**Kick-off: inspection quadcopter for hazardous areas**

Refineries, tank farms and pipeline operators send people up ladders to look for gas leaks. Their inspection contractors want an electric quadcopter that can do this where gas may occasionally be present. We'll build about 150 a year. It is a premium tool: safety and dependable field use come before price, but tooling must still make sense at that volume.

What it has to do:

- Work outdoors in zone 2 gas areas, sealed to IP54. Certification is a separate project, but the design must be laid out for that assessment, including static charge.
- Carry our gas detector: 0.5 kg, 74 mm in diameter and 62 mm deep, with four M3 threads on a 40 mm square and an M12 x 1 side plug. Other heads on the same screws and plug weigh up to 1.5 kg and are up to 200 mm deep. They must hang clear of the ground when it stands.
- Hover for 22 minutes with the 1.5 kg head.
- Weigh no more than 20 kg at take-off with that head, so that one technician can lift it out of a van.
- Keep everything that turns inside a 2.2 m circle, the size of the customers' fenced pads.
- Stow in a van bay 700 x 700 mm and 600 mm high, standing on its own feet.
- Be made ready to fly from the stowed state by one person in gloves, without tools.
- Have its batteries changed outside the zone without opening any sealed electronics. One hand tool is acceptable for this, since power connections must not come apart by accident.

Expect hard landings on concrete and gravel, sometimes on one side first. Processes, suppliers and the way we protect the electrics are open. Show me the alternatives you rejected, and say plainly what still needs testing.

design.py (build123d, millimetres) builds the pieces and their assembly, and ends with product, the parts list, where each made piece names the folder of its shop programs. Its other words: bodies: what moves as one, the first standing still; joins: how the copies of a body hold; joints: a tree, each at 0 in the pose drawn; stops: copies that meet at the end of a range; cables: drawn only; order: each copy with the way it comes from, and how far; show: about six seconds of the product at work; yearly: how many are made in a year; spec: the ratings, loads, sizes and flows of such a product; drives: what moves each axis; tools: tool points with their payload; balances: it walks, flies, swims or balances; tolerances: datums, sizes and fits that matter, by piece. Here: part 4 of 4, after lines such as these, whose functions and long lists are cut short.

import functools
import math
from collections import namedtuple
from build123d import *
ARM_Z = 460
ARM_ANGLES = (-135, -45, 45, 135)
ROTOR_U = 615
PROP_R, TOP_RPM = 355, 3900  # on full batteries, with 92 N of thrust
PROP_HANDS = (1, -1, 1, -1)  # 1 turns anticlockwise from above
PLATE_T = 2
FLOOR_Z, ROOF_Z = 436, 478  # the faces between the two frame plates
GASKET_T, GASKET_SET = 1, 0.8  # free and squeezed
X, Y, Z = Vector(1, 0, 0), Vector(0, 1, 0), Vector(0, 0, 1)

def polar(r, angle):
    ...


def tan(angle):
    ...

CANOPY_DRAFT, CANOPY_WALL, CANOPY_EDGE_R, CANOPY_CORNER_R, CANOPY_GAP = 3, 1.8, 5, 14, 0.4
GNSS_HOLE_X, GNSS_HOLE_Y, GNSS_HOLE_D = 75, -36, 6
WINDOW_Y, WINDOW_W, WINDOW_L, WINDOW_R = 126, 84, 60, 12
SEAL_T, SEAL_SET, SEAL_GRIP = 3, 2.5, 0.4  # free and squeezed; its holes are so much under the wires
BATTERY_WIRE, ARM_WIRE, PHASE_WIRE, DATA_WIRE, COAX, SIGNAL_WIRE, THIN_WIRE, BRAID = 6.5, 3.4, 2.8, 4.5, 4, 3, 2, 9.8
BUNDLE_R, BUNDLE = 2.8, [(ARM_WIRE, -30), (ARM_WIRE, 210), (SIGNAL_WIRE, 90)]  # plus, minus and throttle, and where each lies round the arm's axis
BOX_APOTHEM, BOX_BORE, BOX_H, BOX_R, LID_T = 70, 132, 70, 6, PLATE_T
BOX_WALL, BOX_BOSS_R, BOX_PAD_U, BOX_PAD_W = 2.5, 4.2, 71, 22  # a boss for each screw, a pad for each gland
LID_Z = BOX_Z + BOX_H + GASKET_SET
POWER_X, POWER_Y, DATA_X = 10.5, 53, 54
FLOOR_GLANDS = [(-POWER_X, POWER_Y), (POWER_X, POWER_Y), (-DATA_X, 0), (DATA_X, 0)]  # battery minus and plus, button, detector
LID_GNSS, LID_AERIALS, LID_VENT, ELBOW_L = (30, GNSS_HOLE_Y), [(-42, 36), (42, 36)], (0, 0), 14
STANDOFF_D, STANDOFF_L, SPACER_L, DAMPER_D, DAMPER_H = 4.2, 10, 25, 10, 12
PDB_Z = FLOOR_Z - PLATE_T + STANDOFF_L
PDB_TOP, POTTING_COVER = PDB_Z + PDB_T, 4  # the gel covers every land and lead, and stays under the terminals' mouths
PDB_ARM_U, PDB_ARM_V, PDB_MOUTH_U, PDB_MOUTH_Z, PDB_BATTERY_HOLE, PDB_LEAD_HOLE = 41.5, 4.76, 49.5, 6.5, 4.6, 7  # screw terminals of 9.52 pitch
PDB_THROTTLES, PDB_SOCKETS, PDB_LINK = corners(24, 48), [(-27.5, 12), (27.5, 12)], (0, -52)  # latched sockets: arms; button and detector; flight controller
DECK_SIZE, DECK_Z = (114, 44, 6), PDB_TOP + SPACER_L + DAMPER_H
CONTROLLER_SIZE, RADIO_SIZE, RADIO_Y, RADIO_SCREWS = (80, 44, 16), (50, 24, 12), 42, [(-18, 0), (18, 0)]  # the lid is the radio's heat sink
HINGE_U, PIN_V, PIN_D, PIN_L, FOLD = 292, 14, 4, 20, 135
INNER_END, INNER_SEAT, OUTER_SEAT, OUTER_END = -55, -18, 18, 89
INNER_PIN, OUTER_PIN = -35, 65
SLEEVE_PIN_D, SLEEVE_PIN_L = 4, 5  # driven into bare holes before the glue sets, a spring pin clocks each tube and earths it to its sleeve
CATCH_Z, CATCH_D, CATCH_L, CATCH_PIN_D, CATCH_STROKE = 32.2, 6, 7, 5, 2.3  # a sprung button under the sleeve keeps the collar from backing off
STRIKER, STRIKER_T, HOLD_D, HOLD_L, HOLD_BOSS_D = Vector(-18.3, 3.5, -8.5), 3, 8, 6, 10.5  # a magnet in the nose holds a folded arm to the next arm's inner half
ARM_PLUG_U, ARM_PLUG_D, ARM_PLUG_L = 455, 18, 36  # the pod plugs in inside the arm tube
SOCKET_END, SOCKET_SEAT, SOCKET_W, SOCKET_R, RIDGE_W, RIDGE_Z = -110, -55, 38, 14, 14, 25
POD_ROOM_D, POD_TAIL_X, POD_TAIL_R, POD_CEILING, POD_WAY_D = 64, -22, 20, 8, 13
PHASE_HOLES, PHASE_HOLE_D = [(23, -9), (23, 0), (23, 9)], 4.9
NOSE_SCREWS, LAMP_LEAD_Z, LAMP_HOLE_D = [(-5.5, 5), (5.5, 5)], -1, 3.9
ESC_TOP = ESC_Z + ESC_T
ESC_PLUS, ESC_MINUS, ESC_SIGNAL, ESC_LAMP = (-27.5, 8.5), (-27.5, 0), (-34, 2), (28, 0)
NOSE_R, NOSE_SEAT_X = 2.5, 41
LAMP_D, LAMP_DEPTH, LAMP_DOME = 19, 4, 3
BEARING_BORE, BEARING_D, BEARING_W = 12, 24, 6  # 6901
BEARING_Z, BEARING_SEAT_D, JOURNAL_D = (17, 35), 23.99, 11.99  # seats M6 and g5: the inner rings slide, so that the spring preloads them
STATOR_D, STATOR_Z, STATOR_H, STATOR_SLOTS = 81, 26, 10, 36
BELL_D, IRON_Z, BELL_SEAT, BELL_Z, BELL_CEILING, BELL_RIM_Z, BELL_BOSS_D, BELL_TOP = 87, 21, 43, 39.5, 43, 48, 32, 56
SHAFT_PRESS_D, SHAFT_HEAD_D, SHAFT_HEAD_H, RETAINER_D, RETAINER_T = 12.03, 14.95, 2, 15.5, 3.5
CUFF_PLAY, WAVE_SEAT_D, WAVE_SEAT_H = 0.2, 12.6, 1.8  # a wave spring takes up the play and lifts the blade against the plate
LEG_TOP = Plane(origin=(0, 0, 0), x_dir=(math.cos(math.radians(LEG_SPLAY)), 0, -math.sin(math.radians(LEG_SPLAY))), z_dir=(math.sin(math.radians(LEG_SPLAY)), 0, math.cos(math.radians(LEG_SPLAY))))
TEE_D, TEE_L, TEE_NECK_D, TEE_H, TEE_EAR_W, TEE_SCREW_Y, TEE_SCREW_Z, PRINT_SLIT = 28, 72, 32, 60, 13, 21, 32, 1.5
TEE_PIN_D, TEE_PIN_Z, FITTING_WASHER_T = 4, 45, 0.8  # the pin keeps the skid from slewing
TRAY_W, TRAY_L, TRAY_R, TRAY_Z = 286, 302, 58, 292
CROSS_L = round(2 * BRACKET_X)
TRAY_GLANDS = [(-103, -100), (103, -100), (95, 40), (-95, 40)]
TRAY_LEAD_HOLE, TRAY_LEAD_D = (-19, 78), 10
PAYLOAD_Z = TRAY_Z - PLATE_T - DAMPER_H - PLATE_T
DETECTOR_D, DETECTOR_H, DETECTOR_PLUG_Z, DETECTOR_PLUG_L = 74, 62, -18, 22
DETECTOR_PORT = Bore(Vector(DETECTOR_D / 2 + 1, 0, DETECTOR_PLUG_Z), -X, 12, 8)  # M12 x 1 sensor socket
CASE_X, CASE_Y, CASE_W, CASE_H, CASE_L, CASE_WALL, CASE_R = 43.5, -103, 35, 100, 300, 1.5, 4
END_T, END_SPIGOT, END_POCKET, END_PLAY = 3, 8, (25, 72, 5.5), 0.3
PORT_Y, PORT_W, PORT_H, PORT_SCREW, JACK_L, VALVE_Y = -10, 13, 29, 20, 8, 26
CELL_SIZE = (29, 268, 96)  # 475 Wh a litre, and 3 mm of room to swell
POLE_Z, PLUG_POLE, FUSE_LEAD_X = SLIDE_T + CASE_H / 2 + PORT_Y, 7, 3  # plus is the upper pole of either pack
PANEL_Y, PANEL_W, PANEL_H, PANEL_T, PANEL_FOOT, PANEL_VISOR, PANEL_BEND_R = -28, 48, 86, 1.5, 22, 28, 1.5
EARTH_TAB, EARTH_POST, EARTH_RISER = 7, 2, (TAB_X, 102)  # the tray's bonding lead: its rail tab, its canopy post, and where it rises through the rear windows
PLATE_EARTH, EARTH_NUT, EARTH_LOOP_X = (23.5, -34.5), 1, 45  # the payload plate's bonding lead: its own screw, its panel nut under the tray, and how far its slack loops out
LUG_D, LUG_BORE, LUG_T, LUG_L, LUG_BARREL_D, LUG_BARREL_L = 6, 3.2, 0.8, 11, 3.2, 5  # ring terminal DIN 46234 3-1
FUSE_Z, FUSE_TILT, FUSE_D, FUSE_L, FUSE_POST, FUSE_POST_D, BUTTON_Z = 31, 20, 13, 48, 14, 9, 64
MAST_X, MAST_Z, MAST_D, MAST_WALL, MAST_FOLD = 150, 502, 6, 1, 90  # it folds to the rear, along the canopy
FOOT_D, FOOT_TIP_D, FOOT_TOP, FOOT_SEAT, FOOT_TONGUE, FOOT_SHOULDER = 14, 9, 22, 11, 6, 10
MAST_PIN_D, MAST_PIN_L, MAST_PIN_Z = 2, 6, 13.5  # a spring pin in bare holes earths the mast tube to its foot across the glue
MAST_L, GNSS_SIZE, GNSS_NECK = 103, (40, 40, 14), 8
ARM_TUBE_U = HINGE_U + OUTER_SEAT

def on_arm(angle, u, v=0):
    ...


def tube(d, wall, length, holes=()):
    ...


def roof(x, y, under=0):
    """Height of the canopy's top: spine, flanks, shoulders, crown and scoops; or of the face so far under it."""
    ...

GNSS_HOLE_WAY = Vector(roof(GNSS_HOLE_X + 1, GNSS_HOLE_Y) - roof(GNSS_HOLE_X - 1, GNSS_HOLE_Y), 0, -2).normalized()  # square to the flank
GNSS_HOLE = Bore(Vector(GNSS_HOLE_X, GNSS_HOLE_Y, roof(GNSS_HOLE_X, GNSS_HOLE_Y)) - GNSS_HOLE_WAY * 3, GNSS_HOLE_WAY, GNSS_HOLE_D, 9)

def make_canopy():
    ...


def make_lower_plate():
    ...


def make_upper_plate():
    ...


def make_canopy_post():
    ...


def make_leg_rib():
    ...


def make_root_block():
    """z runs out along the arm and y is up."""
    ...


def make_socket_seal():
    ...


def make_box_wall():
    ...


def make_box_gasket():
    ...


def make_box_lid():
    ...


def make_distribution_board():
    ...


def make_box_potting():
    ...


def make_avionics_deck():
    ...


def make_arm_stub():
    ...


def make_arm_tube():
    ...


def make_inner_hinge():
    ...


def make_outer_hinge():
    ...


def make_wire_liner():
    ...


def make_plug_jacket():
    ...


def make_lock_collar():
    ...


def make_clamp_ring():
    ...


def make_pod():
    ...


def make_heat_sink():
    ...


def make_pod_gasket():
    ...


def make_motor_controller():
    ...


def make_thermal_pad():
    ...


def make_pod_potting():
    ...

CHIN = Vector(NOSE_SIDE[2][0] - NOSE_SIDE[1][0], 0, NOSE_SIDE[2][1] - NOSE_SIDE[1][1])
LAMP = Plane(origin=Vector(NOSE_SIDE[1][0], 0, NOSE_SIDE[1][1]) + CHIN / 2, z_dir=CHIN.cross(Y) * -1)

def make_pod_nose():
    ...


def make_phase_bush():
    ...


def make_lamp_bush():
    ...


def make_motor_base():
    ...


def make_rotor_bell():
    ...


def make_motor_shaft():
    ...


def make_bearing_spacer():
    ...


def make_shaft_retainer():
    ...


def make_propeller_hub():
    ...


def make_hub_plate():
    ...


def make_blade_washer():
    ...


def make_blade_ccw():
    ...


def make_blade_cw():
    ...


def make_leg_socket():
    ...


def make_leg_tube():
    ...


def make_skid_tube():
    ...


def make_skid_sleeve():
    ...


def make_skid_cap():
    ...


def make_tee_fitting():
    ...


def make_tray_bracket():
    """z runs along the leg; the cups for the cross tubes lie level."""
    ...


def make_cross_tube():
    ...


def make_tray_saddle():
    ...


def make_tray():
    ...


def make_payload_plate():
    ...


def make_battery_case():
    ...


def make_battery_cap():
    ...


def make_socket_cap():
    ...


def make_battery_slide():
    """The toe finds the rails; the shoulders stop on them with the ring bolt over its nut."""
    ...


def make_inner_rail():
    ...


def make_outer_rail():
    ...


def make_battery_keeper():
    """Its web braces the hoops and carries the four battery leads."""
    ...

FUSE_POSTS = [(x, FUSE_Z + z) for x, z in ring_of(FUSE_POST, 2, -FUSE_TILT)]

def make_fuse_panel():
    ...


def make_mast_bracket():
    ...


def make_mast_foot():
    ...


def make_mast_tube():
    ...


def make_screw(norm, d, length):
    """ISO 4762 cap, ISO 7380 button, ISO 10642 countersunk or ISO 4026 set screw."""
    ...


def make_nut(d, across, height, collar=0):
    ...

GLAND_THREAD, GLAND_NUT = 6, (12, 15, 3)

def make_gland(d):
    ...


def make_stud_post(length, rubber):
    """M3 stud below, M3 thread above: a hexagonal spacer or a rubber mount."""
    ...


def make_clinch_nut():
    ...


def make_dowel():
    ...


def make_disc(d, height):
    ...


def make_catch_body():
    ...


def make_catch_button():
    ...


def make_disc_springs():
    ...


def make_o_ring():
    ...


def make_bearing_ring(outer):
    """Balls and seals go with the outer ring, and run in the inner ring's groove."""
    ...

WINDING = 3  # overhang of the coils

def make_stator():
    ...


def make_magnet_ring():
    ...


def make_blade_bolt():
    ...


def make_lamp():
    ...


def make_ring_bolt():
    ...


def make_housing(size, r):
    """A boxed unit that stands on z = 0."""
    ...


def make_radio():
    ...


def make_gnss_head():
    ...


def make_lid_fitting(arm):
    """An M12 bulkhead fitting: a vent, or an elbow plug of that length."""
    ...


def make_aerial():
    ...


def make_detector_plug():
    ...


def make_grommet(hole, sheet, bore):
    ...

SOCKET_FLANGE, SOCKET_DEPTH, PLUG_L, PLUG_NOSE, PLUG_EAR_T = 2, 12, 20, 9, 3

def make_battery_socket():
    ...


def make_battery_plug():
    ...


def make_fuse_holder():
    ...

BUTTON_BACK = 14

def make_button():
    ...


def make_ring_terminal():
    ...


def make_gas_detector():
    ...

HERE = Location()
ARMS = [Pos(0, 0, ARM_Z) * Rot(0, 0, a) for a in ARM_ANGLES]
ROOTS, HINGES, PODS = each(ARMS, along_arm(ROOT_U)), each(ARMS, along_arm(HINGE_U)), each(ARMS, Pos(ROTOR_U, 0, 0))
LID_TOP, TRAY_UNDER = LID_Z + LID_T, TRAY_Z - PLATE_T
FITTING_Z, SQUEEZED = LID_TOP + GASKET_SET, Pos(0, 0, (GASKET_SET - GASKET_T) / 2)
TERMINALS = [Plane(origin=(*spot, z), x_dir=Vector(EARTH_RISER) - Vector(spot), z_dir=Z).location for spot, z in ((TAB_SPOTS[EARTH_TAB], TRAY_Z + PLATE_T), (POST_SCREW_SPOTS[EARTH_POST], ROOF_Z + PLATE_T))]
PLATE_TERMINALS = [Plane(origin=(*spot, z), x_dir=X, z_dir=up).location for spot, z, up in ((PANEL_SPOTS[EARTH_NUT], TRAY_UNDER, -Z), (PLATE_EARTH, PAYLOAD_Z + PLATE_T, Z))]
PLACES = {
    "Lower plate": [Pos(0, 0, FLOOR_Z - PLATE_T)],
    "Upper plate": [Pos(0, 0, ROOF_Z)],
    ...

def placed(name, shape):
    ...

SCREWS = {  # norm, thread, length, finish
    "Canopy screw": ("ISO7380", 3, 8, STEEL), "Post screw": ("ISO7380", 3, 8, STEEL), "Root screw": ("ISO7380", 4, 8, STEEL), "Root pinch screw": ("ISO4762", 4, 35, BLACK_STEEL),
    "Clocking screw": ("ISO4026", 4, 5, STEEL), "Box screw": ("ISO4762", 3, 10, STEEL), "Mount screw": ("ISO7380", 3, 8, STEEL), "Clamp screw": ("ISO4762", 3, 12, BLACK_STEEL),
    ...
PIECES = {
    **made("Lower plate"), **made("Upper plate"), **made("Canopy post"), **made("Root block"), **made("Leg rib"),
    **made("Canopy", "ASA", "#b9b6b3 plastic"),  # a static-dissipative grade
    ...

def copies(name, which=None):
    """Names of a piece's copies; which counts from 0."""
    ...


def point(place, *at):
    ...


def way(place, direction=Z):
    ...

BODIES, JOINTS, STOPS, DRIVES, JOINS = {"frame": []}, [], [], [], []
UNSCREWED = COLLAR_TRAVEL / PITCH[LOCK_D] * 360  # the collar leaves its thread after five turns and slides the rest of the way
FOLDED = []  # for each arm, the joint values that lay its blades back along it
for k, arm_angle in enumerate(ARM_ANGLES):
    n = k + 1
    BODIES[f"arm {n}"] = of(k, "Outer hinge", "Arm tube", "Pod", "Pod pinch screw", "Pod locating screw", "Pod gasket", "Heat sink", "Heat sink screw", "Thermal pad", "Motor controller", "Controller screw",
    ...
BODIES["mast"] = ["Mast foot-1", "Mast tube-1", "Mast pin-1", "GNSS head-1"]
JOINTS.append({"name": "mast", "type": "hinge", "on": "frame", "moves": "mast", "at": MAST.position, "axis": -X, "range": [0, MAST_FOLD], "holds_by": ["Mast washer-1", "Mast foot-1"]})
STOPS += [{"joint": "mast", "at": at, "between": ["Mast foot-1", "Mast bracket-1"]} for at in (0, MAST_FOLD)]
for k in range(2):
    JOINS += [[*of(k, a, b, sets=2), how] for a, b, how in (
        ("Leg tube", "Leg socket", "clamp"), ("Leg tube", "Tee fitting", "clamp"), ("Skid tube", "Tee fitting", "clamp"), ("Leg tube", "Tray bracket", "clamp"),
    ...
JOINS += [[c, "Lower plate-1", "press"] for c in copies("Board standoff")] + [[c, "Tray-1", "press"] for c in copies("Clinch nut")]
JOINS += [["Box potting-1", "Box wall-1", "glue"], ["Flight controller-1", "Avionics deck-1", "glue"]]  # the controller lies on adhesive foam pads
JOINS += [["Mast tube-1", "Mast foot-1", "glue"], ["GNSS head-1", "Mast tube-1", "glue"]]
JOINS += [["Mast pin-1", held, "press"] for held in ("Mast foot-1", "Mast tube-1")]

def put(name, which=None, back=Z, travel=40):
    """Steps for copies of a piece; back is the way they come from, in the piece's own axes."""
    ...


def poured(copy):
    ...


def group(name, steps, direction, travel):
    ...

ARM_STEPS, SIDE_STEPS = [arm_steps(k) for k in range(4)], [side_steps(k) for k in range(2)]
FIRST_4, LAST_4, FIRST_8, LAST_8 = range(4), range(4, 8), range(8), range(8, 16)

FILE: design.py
TRAY_STEPS = (
    put("Tray") + put("Clinch nut") + put("Tray grommet") + put("Lead gland", LAST_4) + put("Gland nut", [4, 5])
    + put("Battery keeper") + put("Keeper screw") + put("Outer rail") + put("Rail screw") + [{"put": copies("Inner rail"), "from": Z, "travel": 10}] + put("Tab screw") + put("Ring terminal", [0], travel=10) + put("Small nut", range(7, len(PLACES["Small nut"])))
    + put("Rubber mount", LAST_4, -Z) + put("Mount screw", LAST_4)
    + group("panel", put("Fuse panel") + put("Fuse holder") + put("Holder screw") + put("Power button") + put("Button nut") + put("Earth stud") + put("Lock nut", [0, 1]), Z, 30) + put("Panel screw") + put("Ring terminal", [2], travel=10) + put("Small nut", [5, 6])
    + group("payload", put("Payload plate") + put("Ring terminal", [3], travel=10) + put("Bonding screw") + put("Small nut", [4]) + put("Gas detector", back=-Z) + put("Detector screw"), -Z, 30) + put("Small nut", FIRST_4) + put("Safety bolt") + put("Safety nut", travel=20) + put("Detector plug", travel=10)
    + put("Tray saddle", back=-Y) + put("Saddle screw") + put("Cross tube", back=-Z, travel=CROSS_L) + put("Saddle pinch screw")
    + put("Tray bracket", back=LEG_TOP.x_dir) + put("Radio aerial"))
ORDER = (
    put("Lower plate") + put("Board standoff", back=-Z) + put("Leg socket", back=-LEG_TOP.z_dir) + put("Leg socket screw") + put("Leg rib", back=Y) + put("Rib bolt") + put("Rib screw", FIRST_4)
    + put("Gland washer", FIRST_4) + put("Lead gland", FIRST_4) + put("Gland nut", FIRST_4)
    # the board comes with its two battery leads soldered in; they go down through their glands
    + put("Distribution board") + put("Box gasket", [0], travel=80) + put("Box wall", travel=80) + put("Box screw", FIRST_8) + put("Arm gland washer") + put("Arm gland")
    + [step for stub, _, _ in ARM_STEPS for step in stub] + put("Root screw", range(16)) + put("Canopy post", back=Y) + put("Post screw", FIRST_8)
    + group("upper plate", put("Upper plate") + put("Mast bracket", back=-Z) + put("Bracket screw") + put("Shield screw"), Z, 50) + put("Root screw", range(16, 32)) + put("Rib screw", LAST_4) + put("Post screw", [k for k in LAST_8 if k != LAST_8[EARTH_POST]])
    + [step for _, outer, _ in ARM_STEPS for step in outer]
    + group("tray", TRAY_STEPS, -Z, 100) + SIDE_STEPS[0][0] + SIDE_STEPS[1][0] + put("Ring terminal", [1], travel=10) + put("Post screw", [LAST_8[EARTH_POST]])
    # the other leads are screwed or plugged to the board from above and tried, before the gel is poured
    + put("Deck spacer", travel=70) + poured("Box potting-1") + put("Rubber mount", FIRST_4, travel=50) + put("Avionics deck") + put("Mount screw", FIRST_4) + put("Flight controller") + put("Box gasket", [1])
    + group("lid", put("Box lid") + put("Gland washer", LAST_4) + put("Breather") + put("GNSS plug") + put("Aerial plug") + put("Gland nut", range(6, 10)) + put("Radio") + put("Radio washer") + put("Radio screw"), Z, 30) + put("Box screw", LAST_8)
    + group("mast", put("Mast foot") + put("Mast tube") + put("Mast pin") + put("GNSS head"), Z, 30) + put("Mast washer", travel=10) + put("Mast screw") + put("Lock nut", [2], travel=7)
    + group("canopy", put("Canopy") + put("Canopy grommet", travel=10), Z, 110) + put("Canopy washer") + put("Canopy screw") + SIDE_STEPS[0][1] + SIDE_STEPS[1][1]
    + [step for _, _, propeller in ARM_STEPS for step in propeller])


def lead(d, route, place=HERE, body=lambda spot: "frame"):
    """A cable in straight runs from corner to corner of its route, bent round each at over three diameters."""
    spots = [Vector(p) for p in route]
    ways = [(b - a).normalized() for a, b in zip(spots, spots[1:])]
    through = [(spots[0], ways[0])]
    for corner, before, after in zip(spots[1:], ways, ways[1:]):
        reach = max(3.2 * d * tan(before.get_angle(after) / 2), d / 2)
        through += [(corner - before * reach, before), (corner + after * reach, after)]
    through.append((spots[-1], ways[-1]))
    return {"d": d, "finish": "black rubber", "through": [[body(p), point(place, *p), way(place, along)] for p, along in through]}


SLACK_R, SLACK_U, SLACK_STEP, SLACK_STEPS, SLACK_LEAD = 13, 336, 8, 11, 16
ARM_PADS = [ESC_PLUS, ESC_MINUS, ESC_SIGNAL]


def arm_lead(k, d, route):
    return lead(d, route, ARMS[k], lambda spot: f"arm {k + 1}" if spot.X > HINGE_U else "frame")


def arm_wire(k, d, phase, pad):
    """From the distribution board through gland, seal and hinge to the plug, and on to the pod. Heat-set turns in the arm tube pay out for the fold and draw the wire back."""
    bundled = lambda u: (u, *polar(BUNDLE_R, phase))
    if pad == ESC_SIGNAL:
        start = [(*on_arm(-ARM_ANGLES[k], *PDB_THROTTLES[k]), PDB_TOP + PDB_MOUTH_Z - ARM_Z), bundled(BOX_PAD_U - 16)]
    else:
        start = [(PDB_MOUTH_U, math.copysign(PDB_ARM_V, bundled(0)[1]), PDB_TOP + PDB_MOUTH_Z - ARM_Z), bundled(BOX_PAD_U - 10)]
    slack = [(SLACK_U + SLACK_LEAD + n * SLACK_STEP, *polar(SLACK_R, phase + 90 * (n + 1))) for n in range(SLACK_STEPS)]
    return [arm_lead(k, d, [*start, bundled(HINGE_U + INNER_END), bundled(HINGE_U + INNER_SEAT), bundled(ARM_TUBE_U), bundled(SLACK_U), *slack, bundled(slack[-1][0] + SLACK_LEAD), bundled(ARM_PLUG_U)]),
            arm_lead(k, d, [bundled(ARM_PLUG_U + ARM_PLUG_L), bundled(ROTOR_U + SOCKET_SEAT - SEAL_T), bundled(ROTOR_U + POD_TAIL_X - POD_TAIL_R + 2), (ROTOR_U + pad[0], pad[1], ESC_TOP)])]


def pod_leads(k):
    on_arm_body = lambda spot: f"arm {k + 1}"
    lamp = LAMP.origin - LAMP.z_dir * LAMP_DEPTH + CHIN.normalized() * 4
    return [*(lead(PHASE_WIRE, [(*p, ESC_TOP), (*p, STATOR_Z - WINDING)], PODS[k], on_arm_body) for p in PHASE_HOLES),
            lead(THIN_WIRE, [(*ESC_LAMP, ESC_TOP), (*ESC_LAMP, LAMP_LEAD_Z), (NOSE_SEAT_X + 3, 0, LAMP_LEAD_Z), lamp], PODS[k], on_arm_body)]


def battery_leads(s):
    """Side s of the supply. The left pack's minus and the right pack's plus go to the box, the other two poles to the fuse.
    All four leads lie close together between the cases, so that their fields cancel at the compass."""
    x, z, rear = s * CASE_X, TRAY_Z + POLE_Z, CASE_Y + CASE_L
    outlet, y, to_box, to_fuse = x - s * 7, rear + SOCKET_FLANGE + PLUG_L - 7, z + s * PLUG_POLE, z - s * PLUG_POLE
    post_x, post_z = FUSE_POSTS[s < 0]
    return [*(lead(BATTERY_WIRE, [(x, CASE_Y + END_T + END_SPIGOT + CELL_SIZE[1], pole), (x, rear - SOCKET_DEPTH, pole)]) for pole in (to_box, to_fuse)),
            lead(BATTERY_WIRE, [(outlet, y, to_fuse), (s * FUSE_LEAD_X, y, to_fuse), (s * FUSE_LEAD_X, POWER_Y - 5, to_fuse), (post_x, 0, TRAY_Z + post_z), (post_x, PANEL_Y + 10, TRAY_Z + post_z)]),
            lead(BATTERY_WIRE, [(outlet, y, to_box), (s * POWER_X, y, to_box), (s * POWER_X, POWER_Y, to_box), (s * POWER_X, POWER_Y, PDB_Z)])]


def data_lead(s, start):
    """Under the tray, up in a loop to the box, and through the board to its socket."""
    gland, floor, socket, loop, arch = TRAY_GLANDS[s > 0], FLOOR_GLANDS[2 + (s > 0)], PDB_SOCKETS[s > 0], 130 if s < 0 else 123, DECK_Z - 10
    return lead(DATA_WIRE, [*start, (*gland, UNDER_TRAY), (*gland, TRAY_Z + 25), (s * loop, gland[1] + 4, TRAY_Z + 55), (s * (loop - 4), gland[1] + 12, TRAY_Z + 85), (s * 95, gland[1] + 30, OVER_CASES), (*floor, OVER_CASES),
                            (*floor, arch), (*socket, arch), (*socket, PDB_TOP + PDB_MOUTH_Z)])


def aerial_leads(s):
    """From the radio to its socket in the lid, and from there through the plates' rear windows to the aerial."""
    (x, y), gland, inside, outside = LID_AERIALS[s > 0], TRAY_GLANDS[2 + (s < 0)], LID_Z - 9.7, FITTING_Z + 6
    window = (s * 30, WINDOW_Y - 14)
    return [lead(THIN_WIRE, [(s * RADIO_SIZE[0] / 2, y, inside), (x, y, inside), (x, y, FITTING_Z - GLAND_THREAD)]),
            lead(COAX, [(x, y + ELBOW_L, outside), (x, BOX_APOTHEM, outside), (*window, ROOF_Z + 17), (*window, OVER_CASES + 12), (s * 80, gland[1] + 10, OVER_CASES + 6), (s * (108 if s > 0 else 80), gland[1], TRAY_Z + 60),
                        (*gland, TRAY_Z + 26), (*gland, TRAY_UNDER - GLAND_THREAD)])]


def on_roof(x, y):
    return x, y, roof(x, y) + 2.5


UNIT_Z, MAST_LEAD_Y = DECK_Z + PLATE_T + 7, -9
UNDER_TRAY, OVER_CASES = PAYLOAD_Z + DETECTOR_PLUG_Z, TRAY_Z + 108
EARTH_ENDS, PLATE_ENDS = ([point(terminal, LUG_L, 0, LUG_BARREL_D / 2) for terminal in pair] for pair in (TERMINALS, PLATE_TERMINALS))
# Supply. Two like packs of 22.2 V in series (left plus to right minus, through the 150 A fuse) give 44.4 V: 38 A in the hover, 126 A at full thrust, on 8 AWG leads.
#   The distribution board switches it with four MOSFETs, whose gates the power button feeds: on the ground the button cuts all four drives.
#   While it is armed, the flight controller holds the switch on through an optocoupler, and the stop is a guarded command on the remote.
#   Converters give 5 V 1 A twice to the flight controller, which needs one of them and feeds the GNSS head, 12 V 0.6 A to the radio and 12 V 0.6 A to the gas detector.
# Drives. Each motor hangs by three 16 AWG phase leads on the controller in its pod, which reads the rotor's angle from them, holds the current to 32 A by its shunt
#   and backs off when its thermistor is hot. Two 14 AWG wires from a 40 A fuse and a twisted throttle pair reach it through the arm. Its own 12 V converter feeds gate drivers and lamp.
# Signals. The flight controller's link to the board carries both 5 V, 12 V, four throttles, the battery's voltage and current, the hold and the detector's serial line.
#   It returns at 43.5 V and lands at 42 V, before either pack's protection opens. Radio and GNSS head plug into it. There are no brakes, encoders or fans.
CABLES = [
    *(cable for k in range(4) for wire, pad in zip(BUNDLE, ARM_PADS) for cable in arm_wire(k, *wire, pad)),
    *(arm_lead(k, BRAID, [(HINGE_U + z, 0, 0) for z in (INNER_PIN, INNER_SEAT, OUTER_SEAT, CATCH_Z + 6)]) for k in range(4)),  # a braided sleeve sheathes the wires across each fold
    *(cable for k in range(4) for cable in pod_leads(k)),
    *battery_leads(-1), *battery_leads(1), *aerial_leads(-1), *aerial_leads(1),
    data_lead(-1, [*((x, y, TRAY_Z + BUTTON_Z) for x, y in ((0, PANEL_Y + BUTTON_BACK), (0, 0), (TRAY_LEAD_HOLE[0], 30), TRAY_LEAD_HOLE)), (*TRAY_LEAD_HOLE, UNDER_TRAY)]),  # power button
    data_lead(1, [(DETECTOR_PORT.at.X + DETECTOR_PLUG_L, 0, UNDER_TRAY), (85, 0, UNDER_TRAY)]),  # gas detector
    lead(THIN_WIRE, [EARTH_ENDS[0], *((*EARTH_RISER, end.Z) for end in EARTH_ENDS), EARTH_ENDS[1]]),  # bonds the tray and its earth studs to the frame
    lead(THIN_WIRE, [PLATE_ENDS[0], *((EARTH_LOOP_X, end.Y, end.Z) for end in PLATE_ENDS), PLATE_ENDS[1]]),  # bonds the payload plate to the tray, past the rubber mounts
    lead(THIN_WIRE, [(MAST_X, MAST_LEAD_Y, MAST_Z + FOOT_SEAT + MAST_L), (MAST_X, -4, MAST_Z + MAST_L - 15), (MAST_X, -4, MAST_Z + 30), (MAST_X - 4, MAST_LEAD_Y - 6, MAST_Z + 6), on_roof(129, -36), on_roof(121, -66), on_roof(106, -80), on_roof(97, -60),
                     GNSS_HOLE.at + Vector(10, -4, 2), GNSS_HOLE.at - GNSS_HOLE_WAY * 2.5, GNSS_HOLE.at + GNSS_HOLE_WAY * ((FITTING_Z + 6 - GNSS_HOLE.at.Z) / GNSS_HOLE_WAY.Z), (LID_GNSS[0] + ELBOW_L, LID_GNSS[1], FITTING_Z + 6)],
         body=lambda spot: "mast" if spot.Z > MAST_Z + FOOT_TOP and spot.X > MAST_X - 2 else "frame"),
    lead(SIGNAL_WIRE, [(*PDB_LINK, PDB_TOP + PDB_MOUTH_Z), (*PDB_LINK, UNIT_Z), (PDB_LINK[0], -CONTROLLER_SIZE[1] / 2, UNIT_Z)]),
    lead(THIN_WIRE, [(0, RADIO_Y - RADIO_SIZE[1] / 2, UNIT_Z + 6), (0, CONTROLLER_SIZE[1] / 2, UNIT_Z + 6)]),
    lead(THIN_WIRE, [(LID_GNSS[0], -CONTROLLER_SIZE[1] / 2, UNIT_Z), (*LID_GNSS, UNIT_Z), (*LID_GNSS, FITTING_Z - GLAND_THREAD)]),
]

if __name__ == "__main__":
    screws = lambda name: placed(name, make_screw(*SCREWS[name][:3]))
    assembly = Compound(children=[
        *placed("Lower plate", make_lower_plate()),  # Lower plate
        *placed("Upper plate", make_upper_plate()),  # Upper plate
        *placed("Canopy", make_canopy()),  # Canopy
        *placed("Canopy post", make_canopy_post()),  # Canopy post
        *placed("Canopy washer", tube(7, 1.9, GASKET_T)),  # Canopy washer
        *placed("Canopy grommet", make_grommet(GNSS_HOLE_D, CANOPY_WALL + 0.7, THIN_WIRE + 0.5)),  # Canopy grommet
        *screws("Canopy screw"),  # Canopy screw
        *screws("Post screw"),  # Post screw
        *placed("Root block", make_root_block()),  # Root block
        *screws("Root screw"),  # Root screw
        *screws("Root pinch screw"),  # Root pinch screw
        *screws("Clocking screw"),  # Clocking screw
        *placed("Socket seal", make_socket_seal()),  # Socket seal
        *placed("Box wall", make_box_wall()),  # Box wall
        *placed("Box gasket", make_box_gasket()),  # Box gasket
        *placed("Box lid", make_box_lid()),  # Box lid
        *screws("Box screw"),  # Box screw
        *placed("Arm gland", make_gland(16)),  # Arm gland
        *placed("Lead gland", make_gland(12)),  # Lead gland
        *placed("Arm gland washer", tube(20, 2, GASKET_T)),  # Arm gland washer
        *placed("Gland washer", tube(16, 2, GASKET_T)),  # Gland washer
        *placed("Gland nut", make_nut(*GLAND_NUT)),  # Gland nut
        *placed("Breather", make_lid_fitting(0)),  # Breather
        *placed("GNSS plug", make_lid_fitting(ELBOW_L)),  # GNSS plug
        *placed("Aerial plug", make_lid_fitting(ELBOW_L)),  # Aerial plug
        *placed("Radio aerial", make_aerial()),  # Radio aerial
        *placed("Board standoff", tube(STANDOFF_D, 0.6, STANDOFF_L)),  # Board standoff
        *placed("Distribution board", make_distribution_board()),  # Distribution board
        *placed("Box potting", make_box_potting()),  # Box potting
        *placed("Deck spacer", make_stud_post(SPACER_L, False)),  # Deck spacer
        *placed("Rubber mount", make_stud_post(DAMPER_H, True)),  # Rubber mount
        *screws("Mount screw"),  # Mount screw
        *placed("Avionics deck", make_avionics_deck()),  # Avionics deck
        *placed("Flight controller", make_housing(CONTROLLER_SIZE, 4)),  # Flight controller
        *placed("Radio", make_radio()),  # Radio
        *placed("Radio washer", tube(7, 1.9, GASKET_T)),  # Radio washer
        *screws("Radio screw"),  # Radio screw
        *placed("Arm stub", make_arm_stub()),  # Arm stub
        *placed("Inner hinge", make_inner_hinge()),  # Inner hinge
        *placed("Outer hinge", make_outer_hinge()),  # Outer hinge
        *placed("Hinge pin", make_dowel()),  # Hinge pin
        *placed("Sleeve pin", tube(SLEEVE_PIN_D, 0.8, SLEEVE_PIN_L)),  # Sleeve pin
        *placed("Lock collar", make_lock_collar()),  # Lock collar
        *placed("Collar O-ring", make_o_ring()),  # Collar O-ring
        *placed("Catch body", make_catch_body()),  # Catch body
        *placed("Catch button", make_catch_button()),  # Catch button
        *placed("Wire liner", make_wire_liner()),  # Wire liner
        *placed("Striker", make_disc(HOLD_D, STRIKER_T)),  # Striker
        *placed("Fold magnet", make_disc(HOLD_D, HOLD_L)),  # Fold magnet
        *placed("Arm plug", make_disc(ARM_PLUG_D, ARM_PLUG_L)),  # Arm plug
        *placed("Plug jacket", make_plug_jacket()),  # Plug jacket
        *placed("Clamp ring", make_clamp_ring()),  # Clamp ring
        *screws("Clamp screw"),  # Clamp screw
        *placed("Arm tube", make_arm_tube()),  # Arm tube
        *placed("Pod", make_pod()),  # Pod
        *screws("Pod pinch screw"),  # Pod pinch screw
        *screws("Pod locating screw"),  # Pod locating screw
        *placed("Pod gasket", make_pod_gasket()),  # Pod gasket
        *placed("Heat sink", make_heat_sink()),  # Heat sink
        *screws("Heat sink screw"),  # Heat sink screw
        *placed("Thermal pad", make_thermal_pad()),  # Thermal pad
        *placed("Motor controller", make_motor_controller()),  # Motor controller
        *screws("Controller screw"),  # Controller screw
        *placed("Pod potting", make_pod_potting()),  # Pod potting
        *placed("Pod nose", make_pod_nose()),  # Pod nose
        *screws("Nose screw"),  # Nose screw
        *placed("Navigation lamp", make_lamp()),  # Navigation lamp
        *placed("Motor base", make_motor_base()),  # Motor base
        *screws("Motor screw"),  # Motor screw
        *placed("Phase bush", make_phase_bush()),  # Phase bush
        *placed("Lamp bush", make_lamp_bush()),  # Lamp bush
        *placed("Stator", make_stator()),  # Stator
        *placed("Bearing outer ring", make_bearing_ring(True)),  # Bearing outer ring
        *placed("Bearing inner ring", make_bearing_ring(False)),  # Bearing inner ring
        *placed("Bearing spacer", make_bearing_spacer()),  # Bearing spacer
        *placed("Preload spring", tube(15.6, 1.65, BELL_CEILING - BEARING_Z[1] - BEARING_W)),  # Preload spring
        *placed("Rotor bell", make_rotor_bell()),  # Rotor bell
        *placed("Magnet ring", make_magnet_ring()),  # Magnet ring
        *placed("Motor shaft", make_motor_shaft()),  # Motor shaft
        *placed("Shaft retainer", make_shaft_retainer()),  # Shaft retainer
        *screws("Retainer screw"),  # Retainer screw
        *placed("Propeller hub", make_propeller_hub()),  # Propeller hub
        *placed("Hub plate", make_hub_plate()),  # Hub plate
        *screws("Hub screw"),  # Hub screw
        *placed("Blade CCW", make_blade_ccw()),  # Blade CCW
        *placed("Blade CW", make_blade_cw()),  # Blade CW
        *placed("Blade washer", make_blade_washer()),  # Blade washer
        *placed("Blade bolt", make_blade_bolt()),  # Blade bolt
        *placed("Blade spring", tube(12, 1.5, WAVE_SEAT_H + CUFF_PLAY)),  # Blade spring
        *placed("Blade nut", make_nut(5, 8, 4.7, 1.5)),  # Blade nut
        *placed("Leg socket", make_leg_socket()),  # Leg socket
        *screws("Leg socket screw"),  # Leg socket screw
        *placed("Leg rib", make_leg_rib()),  # Leg rib
        *screws("Rib bolt"),  # Rib bolt
        *screws("Rib screw"),  # Rib screw
        *screws("Leg pinch screw"),  # Leg pinch screw
        *placed("Leg tube", make_leg_tube()),  # Leg tube
        *placed("Tee fitting", make_tee_fitting()),  # Tee fitting
        *placed("Tee pin", tube(TEE_PIN_D, 0.8, TEE_NECK_D)),  # Tee pin
        *placed("Fitting washer", tube(9, 2.35, FITTING_WASHER_T)),  # Fitting washer
        *screws("Fitting screw"),  # Fitting screw
        *placed("Fitting nut", make_nut(4, 7, 3.2, 1.8)),  # Fitting nut
        *placed("Skid tube", make_skid_tube()),  # Skid tube
        *placed("Skid sleeve", make_skid_sleeve()),  # Skid sleeve
        *placed("Skid cap", make_skid_cap()),  # Skid cap
        *placed("Tray bracket", make_tray_bracket()),  # Tray bracket
        *placed("Cross tube", make_cross_tube()),  # Cross tube
        *placed("Tray saddle", make_tray_saddle()),  # Tray saddle
        *screws("Saddle screw"),  # Saddle screw
        *screws("Saddle pinch screw"),  # Saddle pinch screw
        *placed("Tray", make_tray()),  # Tray
        *placed("Tray grommet", make_grommet(TRAY_LEAD_D, PLATE_T, 5)),  # Tray grommet
        *placed("Clinch nut", make_clinch_nut()),  # Clinch nut
        *placed("Ring bolt", make_ring_bolt()),  # Ring bolt
        *placed("Payload plate", make_payload_plate()),  # Payload plate
        *placed("Small nut", make_nut(3, 5.5, 2.4, 1.6)),  # Small nut
        *placed("Gas detector", make_gas_detector()),  # Gas detector
        *screws("Detector screw"),  # Detector screw
        *screws("Bonding screw"),  # Bonding screw
        *placed("Detector plug", make_detector_plug()),  # Detector plug
        *placed("Safety bolt", make_blade_bolt()),  # Safety bolt
        *placed("Safety nut", make_nut(5, 8, 4.7)),  # Safety nut
        *placed("Inner rail", make_inner_rail()),  # Inner rail
        *screws("Tab screw"),  # Tab screw
        *placed("Outer rail", make_outer_rail()),  # Outer rail
        *screws("Rail screw"),  # Rail screw
        *placed("Battery slide", make_battery_slide()),  # Battery slide
        *placed("Battery case", make_battery_case()),  # Battery case
        *placed("Battery cap", make_battery_cap()),  # Battery cap
        *placed("Socket cap", make_socket_cap()),  # Socket cap
        *placed("Battery", make_housing(CELL_SIZE, 3)),  # Battery
        *screws("Case screw"),  # Case screw
        *screws("Slide screw"),  # Slide screw
        *placed("Battery socket", make_battery_socket()),  # Battery socket
        *placed("Jack post", make_stud_post(JACK_L, False)),  # Jack post
        *screws("Plug screw"),  # Plug screw
        *placed("Relief valve", make_lid_fitting(0)),  # Relief valve
        *placed("Battery plug", make_battery_plug()),  # Battery plug
        *placed("Battery keeper", make_battery_keeper()),  # Battery keeper
        *screws("Keeper screw"),  # Keeper screw
        *placed("Fuse panel", make_fuse_panel()),  # Fuse panel
        *screws("Panel screw"),  # Panel screw
        *placed("Fuse holder", make_fuse_holder()),  # Fuse holder
        *screws("Holder screw"),  # Holder screw
        *placed("Power button", make_button()),  # Power button
        *placed("Button nut", make_nut(7, 10, 2)),  # Button nut
        *screws("Earth stud"),  # Earth stud
        *placed("Lock nut", make_nut(4, 7, 3.2, 1.8)),  # Lock nut
        *placed("Ring terminal", make_ring_terminal()),  # Ring terminal
        *placed("Mast bracket", make_mast_bracket()),  # Mast bracket
        *screws("Bracket screw"),  # Bracket screw
        *screws("Shield screw"),  # Shield screw
        *placed("Mast foot", make_mast_foot()),  # Mast foot
        *placed("Mast washer", make_disc_springs()),  # Mast washer
        *screws("Mast screw"),  # Mast screw
        *placed("Mast tube", make_mast_tube()),  # Mast tube
        *placed("Mast pin", tube(MAST_PIN_D, 0.4, MAST_PIN_L)),  # Mast pin
        *placed("GNSS head", make_gnss_head()),  # GNSS head
    ])

FLOWN = {f"rotor {k + 1}": hand * 1440 for k, hand in enumerate(PROP_HANDS)}
CATCHES_IN = {f"catch {k + 1}": CATCH_STROKE for k in range(4)}
STOWED = {"mast": MAST_FOLD, **{f"lock {k + 1}": UNSCREWED for k in range(4)}, **{joint: value + FLOWN.get(joint, 0) for folded in FOLDED for joint, value in folded.items()}}
product = {
    "name": "Explosion-proof industrial inspection quadcopter",
    "yearly": 150,
    "pieces": PIECES,
    "bodies": BODIES,
    "joins": JOINS,
    "joints": JOINTS,
    "stops": STOPS,
    "drives": DRIVES,
    "tools": [{"on": "Gas detector-1", "at": [0, 0, PAYLOAD_Z - DETECTOR_H], "payload_kg": 1.5}],  # the heaviest head that goes on the same four screws and plug; the detector is 0.5 kg
    "balances": True,  # it flies
    "tolerances": {
        "Motor base": {"features": [{"at": [BEARING_SEAT_D / 2, 0, BEARING_Z[1]], "size": [-0.007, 0.007]}]},
        "Motor shaft": {"features": [{"at": [JOURNAL_D / 2, 0, BEARING_Z[1]], "size": "js5"}, {"at": [SHAFT_PRESS_D / 2, 0, BELL_RIM_Z], "size": "h5"}]},
        "Rotor bell": {"features": [{"at": [BEARING_BORE / 2, 0, BELL_RIM_Z], "size": "H6"}]},
    },
    "cables": CABLES,
    "order": ORDER,
    "show": [
        {"move": FLOWN, "seconds": 2.5},
        {"move": CATCHES_IN, "seconds": 0.2},
        {"move": STOWED, "seconds": 1},
        {"move": {f"fold {k + 1}": FOLD for k in range(4)}, "seconds": 1.2},
        {"move": {f"fold {k + 1}": 0 for k in range(4)}, "seconds": 1},
        {"move": {joint: FLOWN.get(joint, 0) for joint in STOWED}, "seconds": 0.8},
        {"move": dict.fromkeys(CATCHES_IN, 0), "seconds": 0.2},
    ],
    "spec": {"grams": 14000, "volts": 44.4, "watts": 1690, "run_hours": 0.37, "ip": 54, "use": "outdoor", "rpm": TOP_RPM},
}
